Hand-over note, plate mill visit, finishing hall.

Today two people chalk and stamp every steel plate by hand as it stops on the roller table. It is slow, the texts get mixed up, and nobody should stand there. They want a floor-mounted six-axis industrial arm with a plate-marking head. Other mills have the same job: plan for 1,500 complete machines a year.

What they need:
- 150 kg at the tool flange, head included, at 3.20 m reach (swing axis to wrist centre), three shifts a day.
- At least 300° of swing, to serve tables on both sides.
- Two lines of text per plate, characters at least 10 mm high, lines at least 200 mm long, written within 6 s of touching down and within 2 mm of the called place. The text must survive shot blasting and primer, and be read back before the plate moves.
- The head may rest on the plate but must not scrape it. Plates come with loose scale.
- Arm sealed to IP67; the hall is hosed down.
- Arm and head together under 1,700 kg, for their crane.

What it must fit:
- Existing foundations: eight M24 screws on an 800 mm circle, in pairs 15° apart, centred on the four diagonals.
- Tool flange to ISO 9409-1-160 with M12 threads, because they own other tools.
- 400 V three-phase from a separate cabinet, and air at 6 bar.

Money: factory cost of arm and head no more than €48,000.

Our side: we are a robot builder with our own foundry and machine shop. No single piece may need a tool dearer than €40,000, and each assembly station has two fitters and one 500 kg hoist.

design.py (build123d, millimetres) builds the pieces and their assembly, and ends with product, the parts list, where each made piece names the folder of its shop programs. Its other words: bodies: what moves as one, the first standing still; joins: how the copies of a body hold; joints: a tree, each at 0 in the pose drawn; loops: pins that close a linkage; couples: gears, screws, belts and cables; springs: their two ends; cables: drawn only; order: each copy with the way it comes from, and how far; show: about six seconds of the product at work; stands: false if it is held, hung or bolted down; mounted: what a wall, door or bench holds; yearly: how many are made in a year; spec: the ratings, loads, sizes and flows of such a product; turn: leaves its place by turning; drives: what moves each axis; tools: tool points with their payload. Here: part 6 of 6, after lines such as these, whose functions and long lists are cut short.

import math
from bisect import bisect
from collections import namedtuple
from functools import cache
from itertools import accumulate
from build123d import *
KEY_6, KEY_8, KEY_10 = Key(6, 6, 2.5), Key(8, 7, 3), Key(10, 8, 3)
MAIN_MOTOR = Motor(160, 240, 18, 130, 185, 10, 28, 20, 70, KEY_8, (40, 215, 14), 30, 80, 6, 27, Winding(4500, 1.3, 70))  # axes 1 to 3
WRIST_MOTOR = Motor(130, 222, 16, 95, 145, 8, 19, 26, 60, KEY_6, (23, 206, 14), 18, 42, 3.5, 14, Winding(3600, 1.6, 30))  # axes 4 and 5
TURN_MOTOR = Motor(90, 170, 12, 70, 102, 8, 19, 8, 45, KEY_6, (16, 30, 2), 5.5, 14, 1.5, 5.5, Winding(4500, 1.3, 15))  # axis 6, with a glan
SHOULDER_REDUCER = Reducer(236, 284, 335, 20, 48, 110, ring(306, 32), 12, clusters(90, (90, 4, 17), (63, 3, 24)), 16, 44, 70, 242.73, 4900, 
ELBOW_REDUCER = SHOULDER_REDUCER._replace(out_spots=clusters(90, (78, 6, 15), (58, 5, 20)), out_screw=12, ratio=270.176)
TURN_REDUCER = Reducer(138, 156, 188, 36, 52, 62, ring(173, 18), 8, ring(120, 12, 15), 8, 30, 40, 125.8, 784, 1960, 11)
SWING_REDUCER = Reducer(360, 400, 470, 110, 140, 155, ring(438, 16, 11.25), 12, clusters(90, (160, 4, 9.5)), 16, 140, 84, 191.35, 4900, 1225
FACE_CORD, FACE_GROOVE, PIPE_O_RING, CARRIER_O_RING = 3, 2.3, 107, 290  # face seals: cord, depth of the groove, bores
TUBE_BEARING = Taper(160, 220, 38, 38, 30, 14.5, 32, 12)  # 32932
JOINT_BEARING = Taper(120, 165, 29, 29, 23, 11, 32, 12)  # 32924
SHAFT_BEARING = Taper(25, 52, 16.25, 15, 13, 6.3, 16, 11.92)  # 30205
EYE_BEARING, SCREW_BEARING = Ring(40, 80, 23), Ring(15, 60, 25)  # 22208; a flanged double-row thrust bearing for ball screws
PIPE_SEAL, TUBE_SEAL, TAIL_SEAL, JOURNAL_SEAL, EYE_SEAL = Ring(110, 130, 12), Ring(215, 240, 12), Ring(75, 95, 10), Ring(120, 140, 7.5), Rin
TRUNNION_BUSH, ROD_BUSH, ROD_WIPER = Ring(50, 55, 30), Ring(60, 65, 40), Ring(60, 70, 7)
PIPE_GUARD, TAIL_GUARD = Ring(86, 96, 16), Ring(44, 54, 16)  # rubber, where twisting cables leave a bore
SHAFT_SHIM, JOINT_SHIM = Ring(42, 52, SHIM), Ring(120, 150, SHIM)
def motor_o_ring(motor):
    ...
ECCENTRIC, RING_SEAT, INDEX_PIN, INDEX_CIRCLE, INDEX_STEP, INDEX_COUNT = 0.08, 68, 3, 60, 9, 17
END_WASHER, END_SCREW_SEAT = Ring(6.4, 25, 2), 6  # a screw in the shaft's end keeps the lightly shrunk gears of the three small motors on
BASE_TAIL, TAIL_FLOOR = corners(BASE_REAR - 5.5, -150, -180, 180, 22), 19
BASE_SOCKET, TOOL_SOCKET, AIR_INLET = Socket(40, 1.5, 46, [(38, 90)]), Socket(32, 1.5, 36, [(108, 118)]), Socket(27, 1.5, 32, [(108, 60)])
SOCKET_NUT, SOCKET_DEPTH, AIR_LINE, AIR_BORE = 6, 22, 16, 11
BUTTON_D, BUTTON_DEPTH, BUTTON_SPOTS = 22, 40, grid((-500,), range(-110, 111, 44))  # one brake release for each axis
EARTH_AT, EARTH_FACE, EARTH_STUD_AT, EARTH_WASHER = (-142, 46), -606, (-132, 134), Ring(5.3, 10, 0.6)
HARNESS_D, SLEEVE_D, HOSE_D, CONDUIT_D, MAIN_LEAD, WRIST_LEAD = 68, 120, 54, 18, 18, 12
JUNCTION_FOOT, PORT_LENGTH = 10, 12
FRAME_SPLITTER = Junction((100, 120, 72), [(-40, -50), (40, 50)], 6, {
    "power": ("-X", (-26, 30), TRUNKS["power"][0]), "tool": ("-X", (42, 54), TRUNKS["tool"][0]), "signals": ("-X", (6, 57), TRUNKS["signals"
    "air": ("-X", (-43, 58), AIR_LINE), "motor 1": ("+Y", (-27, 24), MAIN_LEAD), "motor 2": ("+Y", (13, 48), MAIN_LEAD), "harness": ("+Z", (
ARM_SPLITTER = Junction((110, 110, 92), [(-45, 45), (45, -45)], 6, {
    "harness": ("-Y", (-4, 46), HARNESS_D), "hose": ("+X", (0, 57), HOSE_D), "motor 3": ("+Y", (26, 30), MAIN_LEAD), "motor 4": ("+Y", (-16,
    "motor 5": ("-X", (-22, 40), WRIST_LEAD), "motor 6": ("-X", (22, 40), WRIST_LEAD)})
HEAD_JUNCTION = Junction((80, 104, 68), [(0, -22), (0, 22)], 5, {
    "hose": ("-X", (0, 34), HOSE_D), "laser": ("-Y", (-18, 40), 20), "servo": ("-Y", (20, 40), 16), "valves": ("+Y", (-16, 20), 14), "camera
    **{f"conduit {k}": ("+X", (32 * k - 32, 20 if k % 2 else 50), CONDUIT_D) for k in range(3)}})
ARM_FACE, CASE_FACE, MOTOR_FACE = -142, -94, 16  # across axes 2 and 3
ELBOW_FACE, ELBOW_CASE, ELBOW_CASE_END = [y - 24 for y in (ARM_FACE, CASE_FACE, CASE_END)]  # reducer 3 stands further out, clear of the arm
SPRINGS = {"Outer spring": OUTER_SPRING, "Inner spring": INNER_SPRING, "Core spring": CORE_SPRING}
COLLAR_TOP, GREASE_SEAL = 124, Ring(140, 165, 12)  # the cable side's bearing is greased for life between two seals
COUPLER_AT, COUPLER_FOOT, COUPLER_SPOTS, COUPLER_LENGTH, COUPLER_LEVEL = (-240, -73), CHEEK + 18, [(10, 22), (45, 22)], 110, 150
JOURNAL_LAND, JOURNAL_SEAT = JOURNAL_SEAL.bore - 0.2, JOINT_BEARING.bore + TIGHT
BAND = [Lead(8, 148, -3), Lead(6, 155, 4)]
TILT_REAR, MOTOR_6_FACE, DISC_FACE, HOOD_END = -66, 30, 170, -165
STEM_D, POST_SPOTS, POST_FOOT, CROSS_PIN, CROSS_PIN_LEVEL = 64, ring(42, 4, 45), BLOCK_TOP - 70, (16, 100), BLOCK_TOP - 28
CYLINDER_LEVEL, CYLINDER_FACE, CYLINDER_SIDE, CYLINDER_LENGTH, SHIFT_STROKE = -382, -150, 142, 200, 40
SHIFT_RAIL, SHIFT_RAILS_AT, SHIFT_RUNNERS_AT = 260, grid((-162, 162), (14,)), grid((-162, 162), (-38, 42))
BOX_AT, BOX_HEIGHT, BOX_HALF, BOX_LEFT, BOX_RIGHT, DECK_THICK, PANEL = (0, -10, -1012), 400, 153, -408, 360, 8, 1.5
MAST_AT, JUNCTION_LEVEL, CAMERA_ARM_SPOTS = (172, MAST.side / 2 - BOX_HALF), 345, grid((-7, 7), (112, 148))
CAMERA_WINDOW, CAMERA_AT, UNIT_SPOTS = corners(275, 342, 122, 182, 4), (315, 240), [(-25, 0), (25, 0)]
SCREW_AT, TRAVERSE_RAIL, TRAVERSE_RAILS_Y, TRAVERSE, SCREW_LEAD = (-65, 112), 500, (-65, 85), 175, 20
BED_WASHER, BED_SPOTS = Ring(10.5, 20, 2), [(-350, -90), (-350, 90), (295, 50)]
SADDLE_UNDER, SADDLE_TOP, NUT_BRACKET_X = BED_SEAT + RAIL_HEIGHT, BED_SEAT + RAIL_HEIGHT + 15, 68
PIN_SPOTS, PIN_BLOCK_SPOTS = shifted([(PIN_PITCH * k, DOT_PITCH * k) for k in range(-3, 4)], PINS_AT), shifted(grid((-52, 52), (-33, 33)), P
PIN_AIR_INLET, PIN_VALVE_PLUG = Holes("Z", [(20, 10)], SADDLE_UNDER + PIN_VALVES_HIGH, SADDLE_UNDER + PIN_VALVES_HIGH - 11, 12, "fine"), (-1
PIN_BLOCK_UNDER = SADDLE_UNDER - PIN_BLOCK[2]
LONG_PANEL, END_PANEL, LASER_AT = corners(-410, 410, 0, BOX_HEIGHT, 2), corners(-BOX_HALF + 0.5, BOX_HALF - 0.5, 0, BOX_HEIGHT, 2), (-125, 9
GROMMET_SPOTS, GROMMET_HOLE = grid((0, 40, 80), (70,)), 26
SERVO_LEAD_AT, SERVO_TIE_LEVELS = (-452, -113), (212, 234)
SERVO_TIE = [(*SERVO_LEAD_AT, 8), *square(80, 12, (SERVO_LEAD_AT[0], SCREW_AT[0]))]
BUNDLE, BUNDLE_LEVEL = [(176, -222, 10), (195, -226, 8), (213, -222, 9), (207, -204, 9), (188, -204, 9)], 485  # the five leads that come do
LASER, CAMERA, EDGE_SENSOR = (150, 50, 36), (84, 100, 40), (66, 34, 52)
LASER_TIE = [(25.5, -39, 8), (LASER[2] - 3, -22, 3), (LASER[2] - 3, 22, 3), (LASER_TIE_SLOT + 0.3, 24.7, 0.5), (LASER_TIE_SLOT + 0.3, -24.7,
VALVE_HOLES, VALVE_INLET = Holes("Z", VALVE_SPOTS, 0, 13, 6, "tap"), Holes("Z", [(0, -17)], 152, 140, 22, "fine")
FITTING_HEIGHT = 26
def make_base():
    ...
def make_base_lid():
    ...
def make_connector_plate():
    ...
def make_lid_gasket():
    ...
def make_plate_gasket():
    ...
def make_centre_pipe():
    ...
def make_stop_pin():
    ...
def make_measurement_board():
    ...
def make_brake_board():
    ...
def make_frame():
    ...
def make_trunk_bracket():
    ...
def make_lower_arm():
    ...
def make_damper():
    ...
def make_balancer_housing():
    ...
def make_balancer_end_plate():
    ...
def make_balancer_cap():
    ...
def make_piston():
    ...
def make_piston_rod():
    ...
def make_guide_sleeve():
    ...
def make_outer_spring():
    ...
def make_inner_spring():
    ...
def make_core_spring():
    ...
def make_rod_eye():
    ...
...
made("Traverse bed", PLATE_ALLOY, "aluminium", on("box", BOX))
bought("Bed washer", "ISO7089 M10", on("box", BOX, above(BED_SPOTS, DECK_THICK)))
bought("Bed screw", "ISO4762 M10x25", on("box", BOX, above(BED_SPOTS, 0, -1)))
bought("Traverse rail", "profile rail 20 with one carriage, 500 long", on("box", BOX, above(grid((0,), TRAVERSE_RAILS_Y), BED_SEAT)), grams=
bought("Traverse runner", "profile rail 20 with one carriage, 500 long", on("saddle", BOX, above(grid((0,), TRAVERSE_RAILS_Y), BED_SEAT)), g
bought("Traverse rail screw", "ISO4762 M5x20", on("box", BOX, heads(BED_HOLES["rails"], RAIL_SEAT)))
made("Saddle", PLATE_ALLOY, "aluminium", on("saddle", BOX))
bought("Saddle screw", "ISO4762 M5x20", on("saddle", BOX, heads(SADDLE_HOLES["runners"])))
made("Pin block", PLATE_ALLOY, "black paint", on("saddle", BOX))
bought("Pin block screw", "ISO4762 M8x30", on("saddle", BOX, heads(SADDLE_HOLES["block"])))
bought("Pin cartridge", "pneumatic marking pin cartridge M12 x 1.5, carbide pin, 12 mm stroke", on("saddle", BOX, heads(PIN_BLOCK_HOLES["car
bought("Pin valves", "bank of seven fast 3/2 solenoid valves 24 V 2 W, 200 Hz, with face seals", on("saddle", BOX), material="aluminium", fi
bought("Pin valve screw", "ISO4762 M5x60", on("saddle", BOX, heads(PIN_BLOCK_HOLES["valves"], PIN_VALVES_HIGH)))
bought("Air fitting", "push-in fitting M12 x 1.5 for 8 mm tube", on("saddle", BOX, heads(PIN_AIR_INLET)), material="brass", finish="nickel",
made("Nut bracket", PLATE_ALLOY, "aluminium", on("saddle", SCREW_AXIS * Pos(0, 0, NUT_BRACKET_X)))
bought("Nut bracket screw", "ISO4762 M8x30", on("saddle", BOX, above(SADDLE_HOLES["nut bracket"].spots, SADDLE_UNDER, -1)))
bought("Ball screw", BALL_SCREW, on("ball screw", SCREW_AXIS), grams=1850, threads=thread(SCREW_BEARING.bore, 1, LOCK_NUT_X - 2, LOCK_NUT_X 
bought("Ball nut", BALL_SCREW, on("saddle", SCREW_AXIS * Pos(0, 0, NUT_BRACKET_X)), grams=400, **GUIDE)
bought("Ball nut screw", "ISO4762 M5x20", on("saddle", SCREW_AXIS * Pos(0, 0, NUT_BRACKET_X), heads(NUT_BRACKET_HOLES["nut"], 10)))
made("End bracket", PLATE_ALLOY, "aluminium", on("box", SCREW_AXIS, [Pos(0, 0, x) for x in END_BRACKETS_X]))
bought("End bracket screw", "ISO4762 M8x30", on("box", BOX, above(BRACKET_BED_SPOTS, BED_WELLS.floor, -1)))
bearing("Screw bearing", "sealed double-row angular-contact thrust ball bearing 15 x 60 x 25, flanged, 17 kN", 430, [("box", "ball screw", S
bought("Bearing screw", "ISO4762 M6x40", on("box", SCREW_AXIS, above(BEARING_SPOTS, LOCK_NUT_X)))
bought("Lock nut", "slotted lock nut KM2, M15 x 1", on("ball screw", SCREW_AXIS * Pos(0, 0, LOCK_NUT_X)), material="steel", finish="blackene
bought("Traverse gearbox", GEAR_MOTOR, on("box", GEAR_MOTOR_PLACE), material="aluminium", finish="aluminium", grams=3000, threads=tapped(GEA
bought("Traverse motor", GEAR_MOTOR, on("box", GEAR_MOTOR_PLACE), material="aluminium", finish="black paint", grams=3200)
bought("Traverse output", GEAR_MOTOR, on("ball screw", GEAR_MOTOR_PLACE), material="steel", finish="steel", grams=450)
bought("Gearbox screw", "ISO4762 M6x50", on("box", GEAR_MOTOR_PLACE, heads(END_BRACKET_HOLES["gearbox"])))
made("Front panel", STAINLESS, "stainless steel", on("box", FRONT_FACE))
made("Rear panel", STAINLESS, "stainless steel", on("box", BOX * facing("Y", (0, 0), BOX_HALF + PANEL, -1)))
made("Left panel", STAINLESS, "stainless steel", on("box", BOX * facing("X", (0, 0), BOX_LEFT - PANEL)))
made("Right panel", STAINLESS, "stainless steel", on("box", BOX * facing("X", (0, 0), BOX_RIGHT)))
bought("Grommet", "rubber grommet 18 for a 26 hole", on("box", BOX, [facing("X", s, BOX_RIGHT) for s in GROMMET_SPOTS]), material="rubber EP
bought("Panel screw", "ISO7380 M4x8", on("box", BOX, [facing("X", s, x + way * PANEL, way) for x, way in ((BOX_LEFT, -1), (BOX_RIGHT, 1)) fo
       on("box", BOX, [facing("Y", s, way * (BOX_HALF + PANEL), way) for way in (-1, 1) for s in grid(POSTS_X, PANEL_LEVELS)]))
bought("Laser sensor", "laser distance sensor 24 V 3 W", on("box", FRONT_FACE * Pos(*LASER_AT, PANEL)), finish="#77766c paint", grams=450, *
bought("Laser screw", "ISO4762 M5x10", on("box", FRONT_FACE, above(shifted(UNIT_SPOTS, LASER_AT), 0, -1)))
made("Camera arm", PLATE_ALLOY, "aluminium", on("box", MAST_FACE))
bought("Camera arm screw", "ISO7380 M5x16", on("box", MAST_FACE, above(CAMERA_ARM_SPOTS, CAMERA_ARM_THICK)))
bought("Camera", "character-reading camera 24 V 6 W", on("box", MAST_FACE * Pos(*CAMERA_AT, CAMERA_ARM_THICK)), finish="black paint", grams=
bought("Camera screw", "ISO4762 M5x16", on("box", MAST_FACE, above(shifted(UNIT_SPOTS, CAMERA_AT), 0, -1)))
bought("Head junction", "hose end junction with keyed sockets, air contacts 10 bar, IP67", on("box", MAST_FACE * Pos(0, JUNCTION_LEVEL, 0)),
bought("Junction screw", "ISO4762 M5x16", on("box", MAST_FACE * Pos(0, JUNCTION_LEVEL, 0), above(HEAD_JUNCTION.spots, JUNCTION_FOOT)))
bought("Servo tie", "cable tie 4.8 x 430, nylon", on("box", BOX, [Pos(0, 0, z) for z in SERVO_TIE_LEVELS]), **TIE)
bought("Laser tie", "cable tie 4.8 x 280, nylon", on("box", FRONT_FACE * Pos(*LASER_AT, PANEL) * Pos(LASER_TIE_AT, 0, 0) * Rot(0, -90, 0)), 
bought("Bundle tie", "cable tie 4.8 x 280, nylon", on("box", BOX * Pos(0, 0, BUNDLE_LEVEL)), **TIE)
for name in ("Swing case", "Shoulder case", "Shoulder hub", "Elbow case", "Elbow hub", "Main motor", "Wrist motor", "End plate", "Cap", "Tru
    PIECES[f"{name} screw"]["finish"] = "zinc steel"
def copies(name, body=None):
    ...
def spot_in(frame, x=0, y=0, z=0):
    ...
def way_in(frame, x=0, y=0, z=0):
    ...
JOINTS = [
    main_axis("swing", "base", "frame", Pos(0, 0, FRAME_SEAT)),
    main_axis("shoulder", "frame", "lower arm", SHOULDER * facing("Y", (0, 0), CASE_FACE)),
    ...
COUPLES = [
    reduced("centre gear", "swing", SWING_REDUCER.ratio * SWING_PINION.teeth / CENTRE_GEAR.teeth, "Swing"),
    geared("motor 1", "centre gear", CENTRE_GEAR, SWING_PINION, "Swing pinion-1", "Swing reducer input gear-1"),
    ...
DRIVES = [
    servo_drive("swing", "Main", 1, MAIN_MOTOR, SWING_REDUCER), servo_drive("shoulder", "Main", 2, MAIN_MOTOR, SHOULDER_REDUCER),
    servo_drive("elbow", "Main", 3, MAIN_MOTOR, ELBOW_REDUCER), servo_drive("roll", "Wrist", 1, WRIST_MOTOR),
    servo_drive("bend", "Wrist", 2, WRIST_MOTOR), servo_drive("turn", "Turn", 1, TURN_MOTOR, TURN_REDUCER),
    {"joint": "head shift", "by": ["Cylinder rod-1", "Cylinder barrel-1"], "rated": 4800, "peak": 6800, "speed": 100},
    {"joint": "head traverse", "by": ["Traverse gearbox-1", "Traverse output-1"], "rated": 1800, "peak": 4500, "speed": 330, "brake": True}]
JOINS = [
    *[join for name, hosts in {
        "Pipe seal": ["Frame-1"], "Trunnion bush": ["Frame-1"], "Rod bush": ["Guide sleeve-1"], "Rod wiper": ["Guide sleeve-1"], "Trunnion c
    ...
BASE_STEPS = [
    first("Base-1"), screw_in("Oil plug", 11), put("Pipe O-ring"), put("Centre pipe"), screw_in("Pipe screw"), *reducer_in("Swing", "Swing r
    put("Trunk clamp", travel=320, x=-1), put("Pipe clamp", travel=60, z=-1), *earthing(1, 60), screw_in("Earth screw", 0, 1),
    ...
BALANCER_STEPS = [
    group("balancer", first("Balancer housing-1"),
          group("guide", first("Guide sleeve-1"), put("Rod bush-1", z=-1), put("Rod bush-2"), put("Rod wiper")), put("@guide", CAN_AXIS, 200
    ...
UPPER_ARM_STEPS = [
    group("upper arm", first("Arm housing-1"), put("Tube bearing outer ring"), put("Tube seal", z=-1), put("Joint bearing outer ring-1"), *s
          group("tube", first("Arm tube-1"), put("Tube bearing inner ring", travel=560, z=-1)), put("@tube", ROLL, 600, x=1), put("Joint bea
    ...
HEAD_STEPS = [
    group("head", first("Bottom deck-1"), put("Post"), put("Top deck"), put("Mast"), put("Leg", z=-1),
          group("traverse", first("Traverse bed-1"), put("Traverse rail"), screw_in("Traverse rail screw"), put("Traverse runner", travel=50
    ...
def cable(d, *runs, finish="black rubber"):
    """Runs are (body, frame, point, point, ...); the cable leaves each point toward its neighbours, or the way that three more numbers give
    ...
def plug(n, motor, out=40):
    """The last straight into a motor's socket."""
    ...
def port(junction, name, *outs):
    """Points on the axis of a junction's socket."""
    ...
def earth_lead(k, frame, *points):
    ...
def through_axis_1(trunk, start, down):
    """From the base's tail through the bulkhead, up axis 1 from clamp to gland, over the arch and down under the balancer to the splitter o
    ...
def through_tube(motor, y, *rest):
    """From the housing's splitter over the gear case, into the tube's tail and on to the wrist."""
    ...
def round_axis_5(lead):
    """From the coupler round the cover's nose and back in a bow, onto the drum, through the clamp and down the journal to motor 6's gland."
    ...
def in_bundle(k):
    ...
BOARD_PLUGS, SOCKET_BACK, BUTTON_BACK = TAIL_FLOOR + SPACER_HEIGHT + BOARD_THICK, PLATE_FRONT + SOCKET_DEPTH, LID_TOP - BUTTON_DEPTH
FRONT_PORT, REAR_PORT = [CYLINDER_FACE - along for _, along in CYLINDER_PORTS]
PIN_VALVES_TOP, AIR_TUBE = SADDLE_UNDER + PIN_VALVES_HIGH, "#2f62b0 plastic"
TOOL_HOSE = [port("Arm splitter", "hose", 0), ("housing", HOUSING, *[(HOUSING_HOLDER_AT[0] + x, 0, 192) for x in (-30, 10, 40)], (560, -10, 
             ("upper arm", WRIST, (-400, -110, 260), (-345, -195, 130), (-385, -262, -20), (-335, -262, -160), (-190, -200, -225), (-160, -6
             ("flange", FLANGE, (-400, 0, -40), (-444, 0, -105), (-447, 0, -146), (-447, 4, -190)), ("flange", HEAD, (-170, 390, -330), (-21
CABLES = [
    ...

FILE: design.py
    through_axis_1("tool", [(SOCKET_BACK, *TOOL_SOCKET.spots[0]), (-580, 104, 116), (-510, 45, 96), (-440, 22, 73)],
                   [(-203, 88, 713), (-151, 40, 611), (-80, -23, 517), (-22, -102, 472), (-6, -188, 457), (29, -273, 475), (64, -298, 480)]),
    through_axis_1("air", [(SOCKET_BACK, *AIR_INLET.spots[0]), (-588, 108, 62), (-545, 98, 86), (-485, 58, 90), (-430, 39, 90)],
                   [(-183, 85, 721), (-121, 39, 621), (-74, -24, 536), (6, -98, 493), (26, -182, 487), (-6, -322, 485), (40, -379, 485)]),
    through_axis_1("brakes", [(-445, -88, BOARD_PLUGS), (-445, -87, 45), (-438, -66, 66), (-412, -24, 65)],
                   [(-235, 73, 711), (-166, 15, 607), (-105, -41, 512), (-38, -114, 462), (-15, -209, 452), (28, -280, 453), (86, -329, 447)]),
    cable(8, ("base", GROUND, (SOCKET_BACK, 30, 80), (-585, 26, 78), (-562, -4, 70), (-555, -60, 66), (-555, -86, 46), (-555, -88, BOARD_PLUGS))),
    cable(6, ("base", GROUND, (SOCKET_BACK, 46, 80), (-585, 47, 78), (-564, 60, 68), (-556, 84, 61), (-555, 99, 47), (-555, 100, BOARD_PLUGS))),
    earth_lead(0, GROUND, (SOCKET_BACK, -98, 84), (-598, -100, 85), (-590, -118, 92), (-598, -136, 88)),
    earth_lead(2, GROUND, (SOCKET_BACK, -98, 100), (-598, -100, 101), (-592, -118, 104), (-604, -131, 99), (-618, -132, 99)),
    cable(3, ("base", GROUND, (-520, 0, TAIL_FLOOR + 38), (-520, 2, 65), (-530, 30, 68), (-550, 66, 48), (-552, 68, BOARD_PLUGS))),
    # the release buttons' loom
    cable(8, ("base", GROUND, (-500, -116, BOARD_PLUGS), (-499, -117, 48), (-474, -132, 86), (-499, -111, 124), (*BUTTON_SPOTS[0], BUTTON_BACK))),
    *[cable(8, ("base", GROUND, (x, y + 9.5, BUTTON_BACK + 6), (x, next_y - 9.5, BUTTON_BACK + 6))) for (x, y), (_, next_y) in zip(BUTTON_SPOTS, BUTTON_SPOTS[1:])],
    # the motors' leads
    cable(MAIN_LEAD, port("Harness splitter", "motor 1", 0, 25), ("frame", SWING, (100, -175, 443), (-40, -130, 440), (-110, -108, 452), (-138, -55, 500), (-150, 10, 560), (-205, 70, 620), (-195, 130, 652)), plug(1, MAIN_MOTOR)),
    cable(MAIN_LEAD, port("Harness splitter", "motor 2", 0, 25), ("frame", SWING, (120, -175, 478), (68, -100, 475), (80, 10, 540), (102, 130, 680), (130, 215, 762)), plug(2, MAIN_MOTOR)),
    cable(HARNESS_D, port("Harness splitter", "harness", 0, 25), ("frame", SWING, (205, -375, 590), (222, -396, 660)),
          ("lower arm", SHOULDER, (-55, -378, -20), (-8, -300, 90), (0, -255, 220), (0, -245, 640), (0, -250, 1060), (14, -272, 1180), (35, -325, 1268)),
          ("housing", HOUSING, (76, -410, -42), (190, -350, 120), (200, -250, 170), (163, -150, 181)), port("Arm splitter", "harness", 25, 0)),
    cable(SLEEVE_D, ("lower arm", SHOULDER, (-44, -352, 26), (-8, -298, 92), (-2, -270, 160))),  # the harness's sleeve, where it enters the lower arm
    cable(MAIN_LEAD, port("Arm splitter", "motor 3", 0, 25), ("housing", HOUSING, (185, 150, 110), (215, 205, -40), (225, 228, -130), (195, 231, -188)), plug(3, MAIN_MOTOR)),
    cable(WRIST_LEAD, port("Arm splitter", "motor 4", 0, 20), ("housing", HOUSING, (125, 115, 235), (100, 165, 258)), plug(4, WRIST_MOTOR, 30)),
    through_tube("motor 5", -8, ("upper arm", WRIST, (-510, -8, 10), (-450, 10, 14), (-410, 55, 12), (-408, 120, 12), (-375, 155, 30), (-290, 154, 72), (-170, 128, 76), (-139, 125, 65), (-128, 123, 38), (-139, 122, 11)), plug(5, WRIST_MOTOR, 80)),
    through_tube("motor 6", 8, ("upper arm", WRIST, (-510, 8, -10), (-450, 15, -14), (-410, 55, -12), (-408, 120, -12), (-378, 154, -30), (-340, 156, -62), (COUPLER_AT[0] - COUPLER_LENGTH / 2, COUPLER_LEVEL, COUPLER_AT[1], 1, 0, 0))),
    *map(round_axis_5, BAND),
    # tool hose, and the air line that leaves it for the valve terminal
    cable(HOSE_D, *TOOL_HOSE, ("flange", HEAD, (-225, 40, -370), (-165, -120, -305), (-30, -185, -262)), port("Head junction", "hose", 50, 0)),

    cable(16, *TOOL_HOSE, ("flange", HEAD, (-195, 140, -310), (-160, 78, -190), (-132, 22, -162), (-121, -15, -190)), (*PLACES["Supply fitting"][0], (0, 0, FITTING_HEIGHT + 14), (0, 0, FITTING_HEIGHT))),
    # head
    earth_lead(1, BOX, (BOX_RIGHT - 12, 80, 66), (336, 78, 60), (336, 66, 34), (340, 50, 14)),
    cable(20, port("Head junction", "laser", 0, 30), ("box", BOX, *in_bundle(0), (168, -205, 300), (140, -190, 160), (60, -176, 100), (-10, -173, 92), (LASER_AT[0] + LASER[0] / 2, -173, 92))),
    cable(16, port("Head junction", "servo", 0, 30), ("box", BOX, *in_bundle(1), (190, -200, 290), (160, -185, 135), (40, -180, 62), (-200, -180, 52), (-350, -182, 28), (-435, -172, 85), (-449, -128, 148),
          *[(*SERVO_LEAD_AT, z) for z in (195, 210, 300)])),
    *[cable(CONDUIT_D, port("Head junction", f"conduit {k}", 0, PORT_LENGTH), ("box", BOX, *above_tie, *in_bundle(2 + k), *below_tie, (385, y, z), (BOX_RIGHT + 10, y, z), (BOX_RIGHT - 12, y, z)))
      for k, ((y, z), above_tie, below_tie) in enumerate(zip(GROMMET_SPOTS, (
          [(268, -212, 670), (245, -222, 590)], [(280, -180, 695), (245, -198, 590)], [(296, -203, 715), (262, -178, 610)]), (
          [(296, -205, 300), (395, -186, 140), (440, -110, 76), (436, -35, 70)], [(322, -200, 310), (421, -180, 148), (462, -100, 70), (445, 5, 70)],
          [(215, -196, 428), (290, -160, 422), (385, -110, 402), (470, -50, 290), (565, 10, 215), (530, 60, 110)])))],
    cable(8, port("Head junction", "camera", 0, PORT_LENGTH), ("box", BOX, (222, -170, 836), (300, -165, 790), (345, -172, 700), (395, -176, 645), (MAST_AT[0] + CAMERA_AT[0] - CAMERA[0] / 2, -176, 640))),
    cable(6, ("box", BOX, (LASER_AT[0] - LASER[0] / 2, -173, 92), (-225, -180, 88), (-235, -200, 40), (-235, -190, -30), (-225, -160, -68), (-199, -141, -71))),
    cable(6, ("box", BOX, (LASER_AT[0] - LASER[0] / 2, -165, 80), (-260, -168, 72), (-350, -170, 5), (-402, -185, -32), (-428, -172, -35), (-430, -151, -35))),
    cable(5, ("box", BOX, (-430, -85, -35), (-430, -63, -35))),
    cable(14, port("Head junction", "valves", 0, PORT_LENGTH), ("box", BOX, (122, -150, 846)), ("flange", HEAD, (20, -100, -215), (-110, -92, -225), (-210, -40, -195), (-282, -14, -240), (-275, -10, -305), (-215, -10, -320), (-163, -10, -320))),
    # the cylinder's air
    cable(8, ("flange", HEAD, (-163, -25, -285), (-198, -32, -284), (-208, -72, -274), (-162, -90, -262), (-70, -96, -274)), ("box", HEAD, (-12, -118, -294), (0, FRONT_PORT + 8, -297))),
    cable(8, ("flange", HEAD, (-163, -45, -268), (-208, -48, -260), (-226, -80, -228), (-178, -112, -222), (-75, -120, -234)),
          ("box", HEAD, (-12, -175, -224), (0, REAR_PORT + 45, -226), (0, REAR_PORT + 5, -252), (0, REAR_PORT, -287)), finish=AIR_TUBE),
    # air and signals for the valves on the pin block
    *[cable(8, ("box", BOX, (BOX_RIGHT - 12, y, z), (325, y, z + 8), (290, y, 210), (x + 190, y + 40, 330)), ("saddle", BOX, (x + 5, 10 + y / 2, 290), (x, 10, 200), (x, 10, PIN_VALVES_TOP + proud)), finish=finish)
      for (y, z), (x, _), proud, finish in zip(GROMMET_SPOTS, (*PIN_AIR_INLET.spots, PIN_VALVE_PLUG), (FITTING_HEIGHT, PORT_LENGTH), (AIR_TUBE, "black rubber"))]]


def placed(name, piece):
    return [place * piece for body, place in PLACES[name]]


if __name__ == "__main__":
    assembly = Compound(children=[
        *placed("Base", make_base()),  # Base
        *placed("Centre pipe", make_centre_pipe()),  # Centre pipe
        *placed("Pipe O-ring", make_face_ring(PIPE_O_RING)),  # Pipe O-ring
        *placed("Pipe screw", make_screw("ISO4762 M6x16")),  # Pipe screw
        *placed("Swing reducer case", make_reducer_case(SWING_REDUCER)),  # Swing reducer case
        *placed("Swing reducer carrier", make_reducer_carrier(SWING_REDUCER)),  # Swing reducer carrier
        *placed("Swing reducer input gear", make_centre_gear()),  # Swing reducer input gear
        *placed("Swing reducer O-ring", make_o_ring(SWING_REDUCER)),  # Swing reducer O-ring
        *placed("Swing case screw", make_screw("ISO4762 M12x50")),  # Swing case screw
        *placed("Carrier O-ring", make_face_ring(CARRIER_O_RING)),  # Carrier O-ring
        *placed("Measurement board", make_measurement_board()),  # Measurement board
        *placed("Brake board", make_brake_board()),  # Brake board
        *placed("Board spacer", make_spacer()),  # Board spacer
        *placed("Board screw", make_screw("ISO4762 M3x6")),  # Board screw
        *placed("Battery", make_battery()),  # Battery
        *placed("Battery screw", make_screw("ISO4762 M4x10")),  # Battery screw
        *placed("Plate gasket", make_plate_gasket()),  # Plate gasket
        *placed("Connector plate", make_connector_plate()),  # Connector plate
        *placed("Power socket", make_power_socket()),  # Power socket
        *placed("Power socket screw", make_screw("ISO4762 M5x16")),  # Power socket screw
        *placed("Power socket nut", make_nut(5, 8, 4.7)),  # Power socket nut
        *placed("Base socket", make_socket(BASE_SOCKET)),  # Base socket
        *placed("Socket nut", make_nut(BASE_SOCKET.thread, BASE_SOCKET.nut, SOCKET_NUT)),  # Socket nut
        *placed("Tool socket", make_socket(TOOL_SOCKET)),  # Tool socket
        *placed("Tool socket nut", make_nut(TOOL_SOCKET.thread, TOOL_SOCKET.nut, SOCKET_NUT)),  # Tool socket nut
        *placed("Air inlet", make_air_inlet()),  # Air inlet
        *placed("Air inlet nut", make_nut(AIR_INLET.thread, AIR_INLET.nut, SOCKET_NUT)),  # Air inlet nut
        *placed("Connector plate screw", make_screw("ISO7380 M6x12")),  # Connector plate screw
        *placed("Lid gasket", make_lid_gasket()),  # Lid gasket
        *placed("Base lid", make_base_lid()),  # Base lid
        *placed("Release button", make_release_button()),  # Release button
        *placed("Button nut", make_nut(BUTTON_D, 26, 4)),  # Button nut
        *placed("Lid screw", make_screw("ISO7380 M6x12")),  # Lid screw
        *placed("Frame", make_frame()),  # Frame
        *placed("Frame screw", make_screw("ISO4762 M16x70")),  # Frame screw
        *placed("Pipe seal", make_seal(PIPE_SEAL)),  # Pipe seal
        *placed("Stop pin", make_stop_pin()),  # Stop pin
        *placed("Stop pin screw", make_screw("ISO4762 M12x70")),  # Stop pin screw
        *placed("Main motor stator", make_motor_stator(MAIN_MOTOR)),  # Main motor stator
        *placed("Main motor rotor", make_motor_rotor(MAIN_MOTOR)),  # Main motor rotor
        *placed("Main motor brake", make_motor_brake(MAIN_MOTOR)),  # Main motor brake
        *placed("Main motor resolver", make_motor_resolver(MAIN_MOTOR)),  # Main motor resolver
        *placed("Main motor O-ring", make_face_ring(motor_o_ring(MAIN_MOTOR))),  # Main motor O-ring
        *placed("Main motor screw", make_screw("ISO4762 M10x35")),  # Main motor screw
        *placed("Swing pinion", make_swing_pinion()),  # Swing pinion
        *placed("Shoulder reducer case", make_reducer_case(SHOULDER_REDUCER)),  # Shoulder reducer case
        *placed("Shoulder reducer carrier", make_reducer_carrier(SHOULDER_REDUCER)),  # Shoulder reducer carrier
        *placed("Shoulder reducer input gear", make_input_gear(SHOULDER_REDUCER, MAIN_MOTOR, MOTOR_FACE - ARM_FACE)),  # Shoulder reducer input gear
        *placed("Shoulder reducer O-ring", make_o_ring(SHOULDER_REDUCER)),  # Shoulder reducer O-ring
        *placed("Shoulder case screw", make_screw("ISO4762 M12x50")),  # Shoulder case screw
        *placed("Lower arm", make_lower_arm()),  # Lower arm
        *placed("Shoulder hub screw", make_screw("ISO4762 M16x50")),  # Shoulder hub screw
        *placed("Elbow reducer case", make_reducer_case(ELBOW_REDUCER)),  # Elbow reducer case
        *placed("Elbow reducer carrier", make_reducer_carrier(ELBOW_REDUCER)),  # Elbow reducer carrier
        *placed("Elbow reducer input gear", make_input_gear(ELBOW_REDUCER, MAIN_MOTOR, MOTOR_FACE - ELBOW_FACE)),  # Elbow reducer input gear
        *placed("Elbow reducer O-ring", make_o_ring(ELBOW_REDUCER)),  # Elbow reducer O-ring
        *placed("Elbow case screw", make_screw("ISO4762 M12x50")),  # Elbow case screw
        *placed("Elbow hub screw", make_screw("ISO4762 M12x70")),  # Elbow hub screw
        *placed("Damper", make_damper()),  # Damper
        *placed("Damper sleeve", make_damper_sleeve()),  # Damper sleeve
        *placed("Damper screw", make_screw("ISO4762 M6x16")),  # Damper screw
        *placed("Buffer", make_buffer()),  # Buffer
        *placed("Balancer housing", make_balancer_housing()),  # Balancer housing
        *placed("Outer spring", make_outer_spring()),  # Outer spring
        *placed("Inner spring", make_inner_spring()),  # Inner spring
        *placed("Core spring", make_core_spring()),  # Core spring
        *placed("Piston", make_piston()),  # Piston
        *placed("Piston rod", make_piston_rod()),  # Piston rod
        *placed("Piston screw", make_screw("ISO4762 M12x50")),  # Piston screw
        *placed("Guide sleeve", make_guide_sleeve()),  # Guide sleeve
        *placed("Sleeve screw", make_screw("ISO4762 M10x30")),  # Sleeve screw
        *placed("Rod bush", make_bush(ROD_BUSH)),  # Rod bush
        *placed("Rod wiper", make_rod_wiper()),  # Rod wiper
        *placed("Balancer end plate", make_balancer_end_plate()),  # Balancer end plate
        *placed("End plate screw", make_screw("ISO4762 M12x35")),  # End plate screw
        *placed("Balancer cap", make_balancer_cap()),  # Balancer cap
        *placed("Cap screw", make_screw("ISO4762 M6x16")),  # Cap screw
        *placed("Eye stud", make_screw("ROD M24x60")),  # Eye stud
        *placed("Rod eye", make_rod_eye()),  # Rod eye
        *placed("Eye bearing outer ring", make_bearing_ring(EYE_BEARING, outer=True)),  # Eye bearing outer ring
        *placed("Eye bearing inner ring", make_bearing_ring(EYE_BEARING, outer=False)),  # Eye bearing inner ring
        *placed("Grease nipple", make_grease_nipple()),  # Grease nipple
        *placed("Eye cover", make_eye_cover()),  # Eye cover
        *placed("Eye seal", make_seal(EYE_SEAL)),  # Eye seal
        *placed("Eye spacer", make_eye_spacer()),  # Eye spacer
        *placed("Eye shaft", make_eye_shaft()),  # Eye shaft
        *placed("Eye screw", make_screw("ISO4762 M16x70")),  # Eye screw
        *placed("Trunnion bush", make_bush(TRUNNION_BUSH)),  # Trunnion bush
        *placed("Trunnion shaft", make_trunnion_shaft()),  # Trunnion shaft
        *placed("Trunnion screw", make_screw("ISO4762 M16x60")),  # Trunnion screw
        *placed("Trunnion cap", make_trunnion_cap()),  # Trunnion cap
        *placed("Arm housing", make_arm_housing()),  # Arm housing
        *placed("Tube bearing outer ring", make_bearing_cup(TUBE_BEARING)),  # Tube bearing outer ring
        *placed("Tube bearing inner ring", make_bearing_cone(TUBE_BEARING)),  # Tube bearing inner ring
        *placed("Joint bearing outer ring", make_bearing_cup(JOINT_BEARING)),  # Joint bearing outer ring
        *placed("Joint bearing inner ring", make_bearing_cone(JOINT_BEARING)),  # Joint bearing inner ring
        *placed("Tube seal", make_seal(TUBE_SEAL)),  # Tube seal
        *placed("Arm tube", make_arm_tube()),  # Arm tube
        *placed("Hatch", make_hatch()),  # Hatch
        *placed("Hatch screw", make_screw("ISO7380 M6x12")),  # Hatch screw
        *placed("Bull wheel", make_bull_wheel()),  # Bull wheel
        *placed("Wheel dowel", make_spring_pin(10, 32)),  # Wheel dowel
        *placed("Joint shim", make_shim(JOINT_SHIM)),  # Joint shim
        *placed("Shaft shim", make_shim(SHAFT_SHIM)),  # Shaft shim
        *placed("Tube wheel screw", make_screw("ISO4762 M10x35")),  # Tube wheel screw
        *placed("Slow shaft", make_slow_shaft()),  # Slow shaft
        *placed("Slow wheel", make_slow_wheel()),  # Slow wheel
        *placed("Fast shaft", make_fast_shaft()),  # Fast shaft
        *placed("Fast wheel", make_fast_wheel()),  # Fast wheel
        *placed("Slow wheel key", make_key(KEY_10)),  # Slow wheel key
        *placed("Key", make_key(KEY_8)),  # Key
        *placed("Eccentric ring", make_eccentric_ring()),  # Eccentric ring
        *placed("Index pin", make_dowel(INDEX_PIN, 8)),  # Index pin
        *placed("Shaft bearing outer ring", make_bearing_cup(SHAFT_BEARING)),  # Shaft bearing outer ring
        *placed("Shaft bearing inner ring", make_bearing_cone(SHAFT_BEARING)),  # Shaft bearing inner ring
        *placed("Wrist motor stator", make_motor_stator(WRIST_MOTOR)),  # Wrist motor stator
        *placed("Wrist motor rotor", make_motor_rotor(WRIST_MOTOR)),  # Wrist motor rotor
        *placed("Wrist motor brake", make_motor_brake(WRIST_MOTOR)),  # Wrist motor brake
        *placed("Wrist motor resolver", make_motor_resolver(WRIST_MOTOR)),  # Wrist motor resolver
        *placed("Wrist motor O-ring", make_face_ring(motor_o_ring(WRIST_MOTOR))),  # Wrist motor O-ring
        *placed("Wrist motor screw", make_screw("ISO4762 M8x30")),  # Wrist motor screw
        *placed("Motor pinion", make_motor_pinion()),  # Motor pinion
        *placed("Pinion washer", make_washer(END_WASHER)),  # Pinion washer
        *placed("Pinion screw", make_screw("ISO4762 M6x16")),  # Pinion screw
        *placed("Roll gear cover", make_roll_gear_cover()),  # Roll gear cover
        *placed("Roll cover screw", make_screw("ISO4762 M8x40")),  # Roll cover screw
        *placed("Tail seal", make_seal(TAIL_SEAL)),  # Tail seal
        *placed("Cover dowel", make_dowel(8, 20)),  # Cover dowel
        *placed("Arm extension", make_arm_extension()),  # Arm extension
        *placed("Extension screw", make_screw("ISO4762 M12x50")),  # Extension screw
        *placed("Wrist body", make_wrist_body()),  # Wrist body
        *placed("Wrist screw", make_screw("ISO4762 M12x50")),  # Wrist screw
        *placed("Wrist gear cover", make_wrist_gear_cover()),  # Wrist gear cover
        *placed("Gear cover screw", make_screw("ISO4762 M8x35")),  # Gear cover screw
        *placed("Wrist cable cover", make_wrist_cable_cover()),  # Wrist cable cover
        *placed("Cable cover screw", make_screw("ISO4762 M6x25")),  # Cable cover screw
        *placed("Journal seal", make_seal(JOURNAL_SEAL._replace(bore=JOURNAL_LAND))),  # Journal seal
        *placed("Gear journal", make_gear_journal()),  # Gear journal
        *placed("Journal dowel", make_spring_pin(10, 70)),  # Journal dowel
        *placed("Cable journal", make_cable_journal()),  # Cable journal
        *placed("Grease seal", make_seal(GREASE_SEAL)),  # Grease seal
        *placed("Tilt wheel screw", make_screw("ISO4762 M10x80")),  # Tilt wheel screw
        *placed("Cable journal screw", make_screw("ISO4762 M10x75")),  # Cable journal screw
        *placed("Lead drum", make_lead_drum()),  # Lead drum
        *placed("Drum sleeve", make_drum_sleeve()),  # Drum sleeve
        *placed("Drum screw", make_screw("ISO4762 M6x90")),  # Drum screw
        *placed("Lead clamp", make_lead_clamp()),  # Lead clamp
        *placed("Lead clamp screw", make_screw("ISO4762 M6x90")),  # Lead clamp screw
        *placed("Tilt housing", make_tilt_housing()),  # Tilt housing
        *placed("Turn motor stator", make_motor_stator(TURN_MOTOR)),  # Turn motor stator
        *placed("Turn motor rotor", make_motor_rotor(TURN_MOTOR)),  # Turn motor rotor
        *placed("Turn motor brake", make_motor_brake(TURN_MOTOR)),  # Turn motor brake
        *placed("Turn motor resolver", make_motor_resolver(TURN_MOTOR)),  # Turn motor resolver
        *placed("Turn motor O-ring", make_face_ring(motor_o_ring(TURN_MOTOR))),  # Turn motor O-ring
        *placed("Turn motor screw", make_screw("ISO4762 M8x25")),  # Turn motor screw
        *placed("Motor hood", make_motor_hood()),  # Motor hood
        *placed("Hood screw", make_screw("ISO4762 M6x60")),  # Hood screw
        *placed("Turn reducer case", make_reducer_case(TURN_REDUCER)),  # Turn reducer case
        *placed("Turn reducer carrier", make_reducer_carrier(TURN_REDUCER)),  # Turn reducer carrier
        *placed("Turn reducer input gear", make_input_gear(TURN_REDUCER, TURN_MOTOR, DISC_FACE - MOTOR_6_FACE)),  # Turn reducer input gear
        *placed("Turn reducer O-ring", make_o_ring(TURN_REDUCER)),  # Turn reducer O-ring
        *placed("Turn case screw", make_screw("ISO4762 M8x30")),  # Turn case screw
        *placed("Tool disc", make_tool_disc()),  # Tool disc
        *placed("Disc screw", make_screw("ISO4762 M8x25")),  # Disc screw
        *placed("Oil plug", make_oil_plug()),  # Oil plug
        *placed("Trunk clamp", make_trunk_clamp()),  # Trunk clamp
        *placed("Pipe clamp", make_pipe_clamp()),  # Pipe clamp
        *placed("Trunk bracket", make_trunk_bracket()),  # Trunk bracket
        *placed("Trunk bracket dowel", make_spring_pin(8, 20)),  # Trunk bracket dowel
        *placed("Trunk bracket screw", make_screw("ISO4762 M6x20")),  # Trunk bracket screw
        *placed("Trunk gland", make_trunk_gland()),  # Trunk gland
        *placed("Gland nut", make_gland_nut()),  # Gland nut
        *placed("Pipe guard", make_guard(PIPE_GUARD)),  # Pipe guard
        *placed("Tail guard", make_guard(TAIL_GUARD)),  # Tail guard
        *placed("Earth stud", make_earth_stud()),  # Earth stud
        *placed("Earth washer", make_washer(EARTH_WASHER)),  # Earth washer
        *placed("Earth terminal", make_earth_terminal()),  # Earth terminal
        *placed("Earth screw", make_screw("ISO4762 M5x10")),  # Earth screw
        *placed("Earth nut", make_nut(5, 8, 4.7)),  # Earth nut
        *placed("Harness splitter", make_junction(FRAME_SPLITTER)),  # Harness splitter
        *placed("Arm splitter", make_junction(ARM_SPLITTER)),  # Arm splitter
        *placed("Splitter screw", make_screw("ISO4762 M6x20")),  # Splitter screw
        *placed("Lead coupler", make_lead_coupler()),  # Lead coupler
        *placed("Coupler screw", make_screw("ISO4762 M5x12")),  # Coupler screw
        *placed("Hose holder", make_hose_holder()),  # Hose holder
        *placed("Holder screw", make_screw("ISO4762 M8x20")),  # Holder screw
        *placed("Stem flange", make_stem_flange()),  # Stem flange
        *placed("Stem post", make_stem_post()),  # Stem post
        *placed("Stem screw", make_screw("ISO4762 M12x30")),  # Stem screw
        *placed("Tool dowel", make_dowel(12, 20)),  # Tool dowel
        *placed("Outrigger", make_outrigger()),  # Outrigger
        *placed("Pinch screw", make_screw("ISO4762 M6x30")),  # Pinch screw
        *placed("Hose hanger", make_hose_hanger()),  # Hose hanger
        *placed("Hanger screw", make_screw("ISO4762 M6x30")),  # Hanger screw
        *placed("Carrier block", make_carrier_block()),  # Carrier block
        *placed("Post screw", make_screw("ISO4762 M10x40")),  # Post screw
        *placed("Cross pin", make_spring_pin(*CROSS_PIN)),  # Cross pin
        *placed("Runner plate", make_runner_plate()),  # Runner plate
        *placed("Block screw", make_screw("ISO4762 M10x40")),  # Block screw
        *placed("Valve terminal", make_valve_terminal()),  # Valve terminal
        *placed("Supply fitting", make_air_fitting(VALVE_INLET.d, 11)),  # Supply fitting
        *placed("Valve screw", make_screw("ISO4762 M6x30")),  # Valve screw
        *placed("Shift rail", make_rail(SHIFT_RAIL)),  # Shift rail
        *placed("Shift runner", make_runner()),  # Shift runner
        *placed("Shift rail screw", make_screw("ISO4762 M5x20")),  # Shift rail screw
        *placed("Shift runner screw", make_screw("ISO4762 M5x25")),  # Shift runner screw
        *placed("Slide plate", make_slide_plate()),  # Slide plate
        *placed("Bracket rib", make_bracket_rib()),  # Bracket rib
        *placed("Bracket foot", make_bracket_foot()),  # Bracket foot
        *placed("Rib screw", make_screw("ISO4762 M8x60")),  # Rib screw
        *placed("Cylinder plate", make_cylinder_plate()),  # Cylinder plate
        *placed("Bracket screw", make_screw("ISO4762 M8x40")),  # Bracket screw
        *placed("Thrust screw", make_screw("ISO4762 M8x35")),  # Thrust screw
        *placed("Cylinder barrel", make_cylinder_barrel()),  # Cylinder barrel
        *placed("Cylinder rod", make_cylinder_rod()),  # Cylinder rod
        *placed("Cylinder screw", make_screw("ISO4762 M12x30")),  # Cylinder screw
        *placed("Coupling flange", make_coupling_flange()),  # Coupling flange
        *placed("Coupling nut", make_coupling_nut()),  # Coupling nut
        *placed("Coupling screw", make_screw("ISO4762 M8x30")),  # Coupling screw
        *placed("Stand", make_stand()),  # Stand
        *placed("Slide screw", make_screw("ISO4762 M8x35")),  # Slide screw
        *placed("Stand screw", make_screw("ISO4762 M8x25")),  # Stand screw
        *placed("Bottom deck", make_bottom_deck()),  # Bottom deck
        *placed("Top deck", make_top_deck()),  # Top deck
        *placed("Post", make_post()),  # Post
        *placed("Mast", make_mast()),  # Mast
        *placed("Leg", make_leg()),  # Leg
        *placed("Foot", make_foot()),  # Foot
        *placed("Shoe", make_shoe()),  # Shoe
        *placed("Ball foot", make_ball_foot()),  # Ball foot
        *placed("Shoe pad", make_shoe_pad()),  # Shoe pad
        *placed("Pad screw", make_screw("ISO4762 M8x20")),  # Pad screw
        *placed("Edge sensor", make_edge_sensor()),  # Edge sensor
        *placed("Edge sensor screw", make_screw("ISO4762 M5x20")),  # Edge sensor screw
        *placed("Plate probe", make_probe()),  # Plate probe
        *placed("Traverse bed", make_traverse_bed()),  # Traverse bed
        *placed("Bed washer", make_washer(BED_WASHER)),  # Bed washer
        *placed("Bed screw", make_screw("ISO4762 M10x25")),  # Bed screw
        *placed("Traverse rail", make_rail(TRAVERSE_RAIL)),  # Traverse rail
        *placed("Traverse runner", make_runner()),  # Traverse runner
        *placed("Traverse rail screw", make_screw("ISO4762 M5x20")),  # Traverse rail screw
        *placed("Saddle", make_saddle()),  # Saddle
        *placed("Saddle screw", make_screw("ISO4762 M5x20")),  # Saddle screw
        *placed("Pin block", make_pin_block()),  # Pin block
        *placed("Pin block screw", make_screw("ISO4762 M8x30")),  # Pin block screw
        *placed("Pin cartridge", make_pin_cartridge()),  # Pin cartridge
        *placed("Pin valves", make_pin_valves()),  # Pin valves
        *placed("Pin valve screw", make_screw("ISO4762 M5x60")),  # Pin valve screw
        *placed("Air fitting", make_air_fitting(PIN_AIR_INLET.d, 8)),  # Air fitting
        *placed("Nut bracket", make_nut_bracket()),  # Nut bracket
        *placed("Nut bracket screw", make_screw("ISO4762 M8x30")),  # Nut bracket screw
        *placed("Ball screw", make_ball_screw()),  # Ball screw
        *placed("Ball nut", make_ball_nut()),  # Ball nut
        *placed("Ball nut screw", make_screw("ISO4762 M5x20")),  # Ball nut screw
        *placed("End bracket", make_end_bracket()),  # End bracket
        *placed("End bracket screw", make_screw("ISO4762 M8x30")),  # End bracket screw
        *placed("Screw bearing outer ring", make_screw_bearing(outer=True)),  # Screw bearing outer ring
        *placed("Screw bearing inner ring", make_screw_bearing(outer=False)),  # Screw bearing inner ring
        *placed("Bearing screw", make_screw("ISO4762 M6x40")),  # Bearing screw
        *placed("Lock nut", make_lock_nut()),  # Lock nut
        *placed("Traverse gearbox", make_gear_motor_case()),  # Traverse gearbox
        *placed("Traverse motor", make_gear_motor_servo()),  # Traverse motor
        *placed("Traverse output", make_gear_motor_output()),  # Traverse output
        *placed("Gearbox screw", make_screw("ISO4762 M6x50")),  # Gearbox screw
        *placed("Front panel", make_front_panel()),  # Front panel
        *placed("Rear panel", make_rear_panel()),  # Rear panel
        *placed("Left panel", make_left_panel()),  # Left panel
        *placed("Right panel", make_right_panel()),  # Right panel
        *placed("Grommet", make_grommet()),  # Grommet
        *placed("Panel screw", make_screw("ISO7380 M4x8")),  # Panel screw
        *placed("Laser sensor", make_laser_sensor()),  # Laser sensor
        *placed("Laser screw", make_screw("ISO4762 M5x10")),  # Laser screw
        *placed("Camera arm", make_camera_arm()),  # Camera arm
        *placed("Camera arm screw", make_screw("ISO7380 M5x16")),  # Camera arm screw
        *placed("Camera", make_sensor(*CAMERA)),  # Camera
        *placed("Camera screw", make_screw("ISO4762 M5x16")),  # Camera screw
        *placed("Head junction", make_junction(HEAD_JUNCTION)),  # Head junction
        *placed("Junction screw", make_screw("ISO4762 M5x16")),  # Junction screw
        *placed("Servo tie", make_cable_tie(SERVO_TIE)),  # Servo tie
        *placed("Laser tie", make_cable_tie(LASER_TIE)),  # Laser tie
        *placed("Bundle tie", make_cable_tie(BUNDLE)),  # Bundle tie
    ])

BODIES = list(dict.fromkeys(body for places in PLACES.values() for body, place in places))

product = {
    "name": "Six-axis industrial arm, 150 kg at 3.2 m, with plate-marking head",
    "yearly": 1500,
    "pieces": PIECES,
    "bodies": {body: [copy for name in PLACES for copy in copies(name, body)] for body in BODIES},
    "joins": JOINS,
    "joints": JOINTS,
    "loops": [{"between": ["rod", "lower arm"], "at": spot_in(EYE_AXIS), "axis": way_in(EYE_AXIS, z=1)}],
    "couples": COUPLES,
    "drives": DRIVES,
    "springs": [{"copy": f"{name}-1", "from": ["rod", spot_in(CAN_AXIS, z=spring.seat)], "to": ["balancer", spot_in(CAN_AXIS, z=spring.wall)]}
                for name, spring in SPRINGS.items()],
    "tools": [{"on": "Tool disc-1", "at": spot_in(FLANGE), "payload_kg": 150}],  # the head counts toward this load
    "cables": CABLES,
    "order": BASE_STEPS + BALANCER_STEPS + UPPER_ARM_STEPS + HEAD_STEPS,
    "show": [{"move": {"head traverse": -TRAVERSE}, "seconds": 0.6},
             {"move": {"head traverse": TRAVERSE}, "seconds": 1.1},
             {"move": {"shoulder": -0.12, "elbow": -0.41, "bend": 0.53}, "seconds": 0.3},  # 14 mm straight up, so that the shift doesn't scrape the plate
             {"move": {"head shift": SHIFT_STROKE}, "seconds": 0.4},
             {"move": {"shoulder": 0, "elbow": 0, "bend": 0}, "seconds": 0.3},
             {"move": {"head traverse": -TRAVERSE}, "seconds": 1.1},
             {"move": {"shoulder": -4, "elbow": -16, "bend": 20}, "seconds": 0.8},
             {"move": {"swing": 60, "shoulder": 22, "elbow": -45, "roll": 35, "bend": -25, "turn": 72, "head traverse": 0, "head shift": 0}, "seconds": 1.6},
             {"move": {"swing": -25, "shoulder": 24, "elbow": -38, "roll": 0, "bend": 14, "turn": -25}, "seconds": 1.6},
             {"move": {"shoulder": 28, "elbow": -30.5, "bend": 2.5}, "seconds": 0.6},
             {"move": {"head traverse": TRAVERSE}, "seconds": 0.6},
             {"move": {"swing": -10, "shoulder": 8, "elbow": -18, "bend": 10, "turn": -10, "head traverse": 0}, "seconds": 0.8},
             {"move": {"swing": 0, "shoulder": 0, "elbow": 0, "bend": 0, "turn": 0}, "seconds": 0.7}],
    "stands": False,
    "mounted": ["Base-1"],  # by the foundation's own eight M24 bolts
    "spec": {"grams": 1380000, "volts": 400,
             # the ways through the pin block; up to there the air runs in bought valves and hoses
             "flows": [{"of": "air", "bar": 6, "in": spot_in(BOX, *spot, SADDLE_UNDER + 6), "out": spot_in(BOX, *spot, PIN_BLOCK_UNDER + 47)} for spot in PIN_SPOTS]},
}
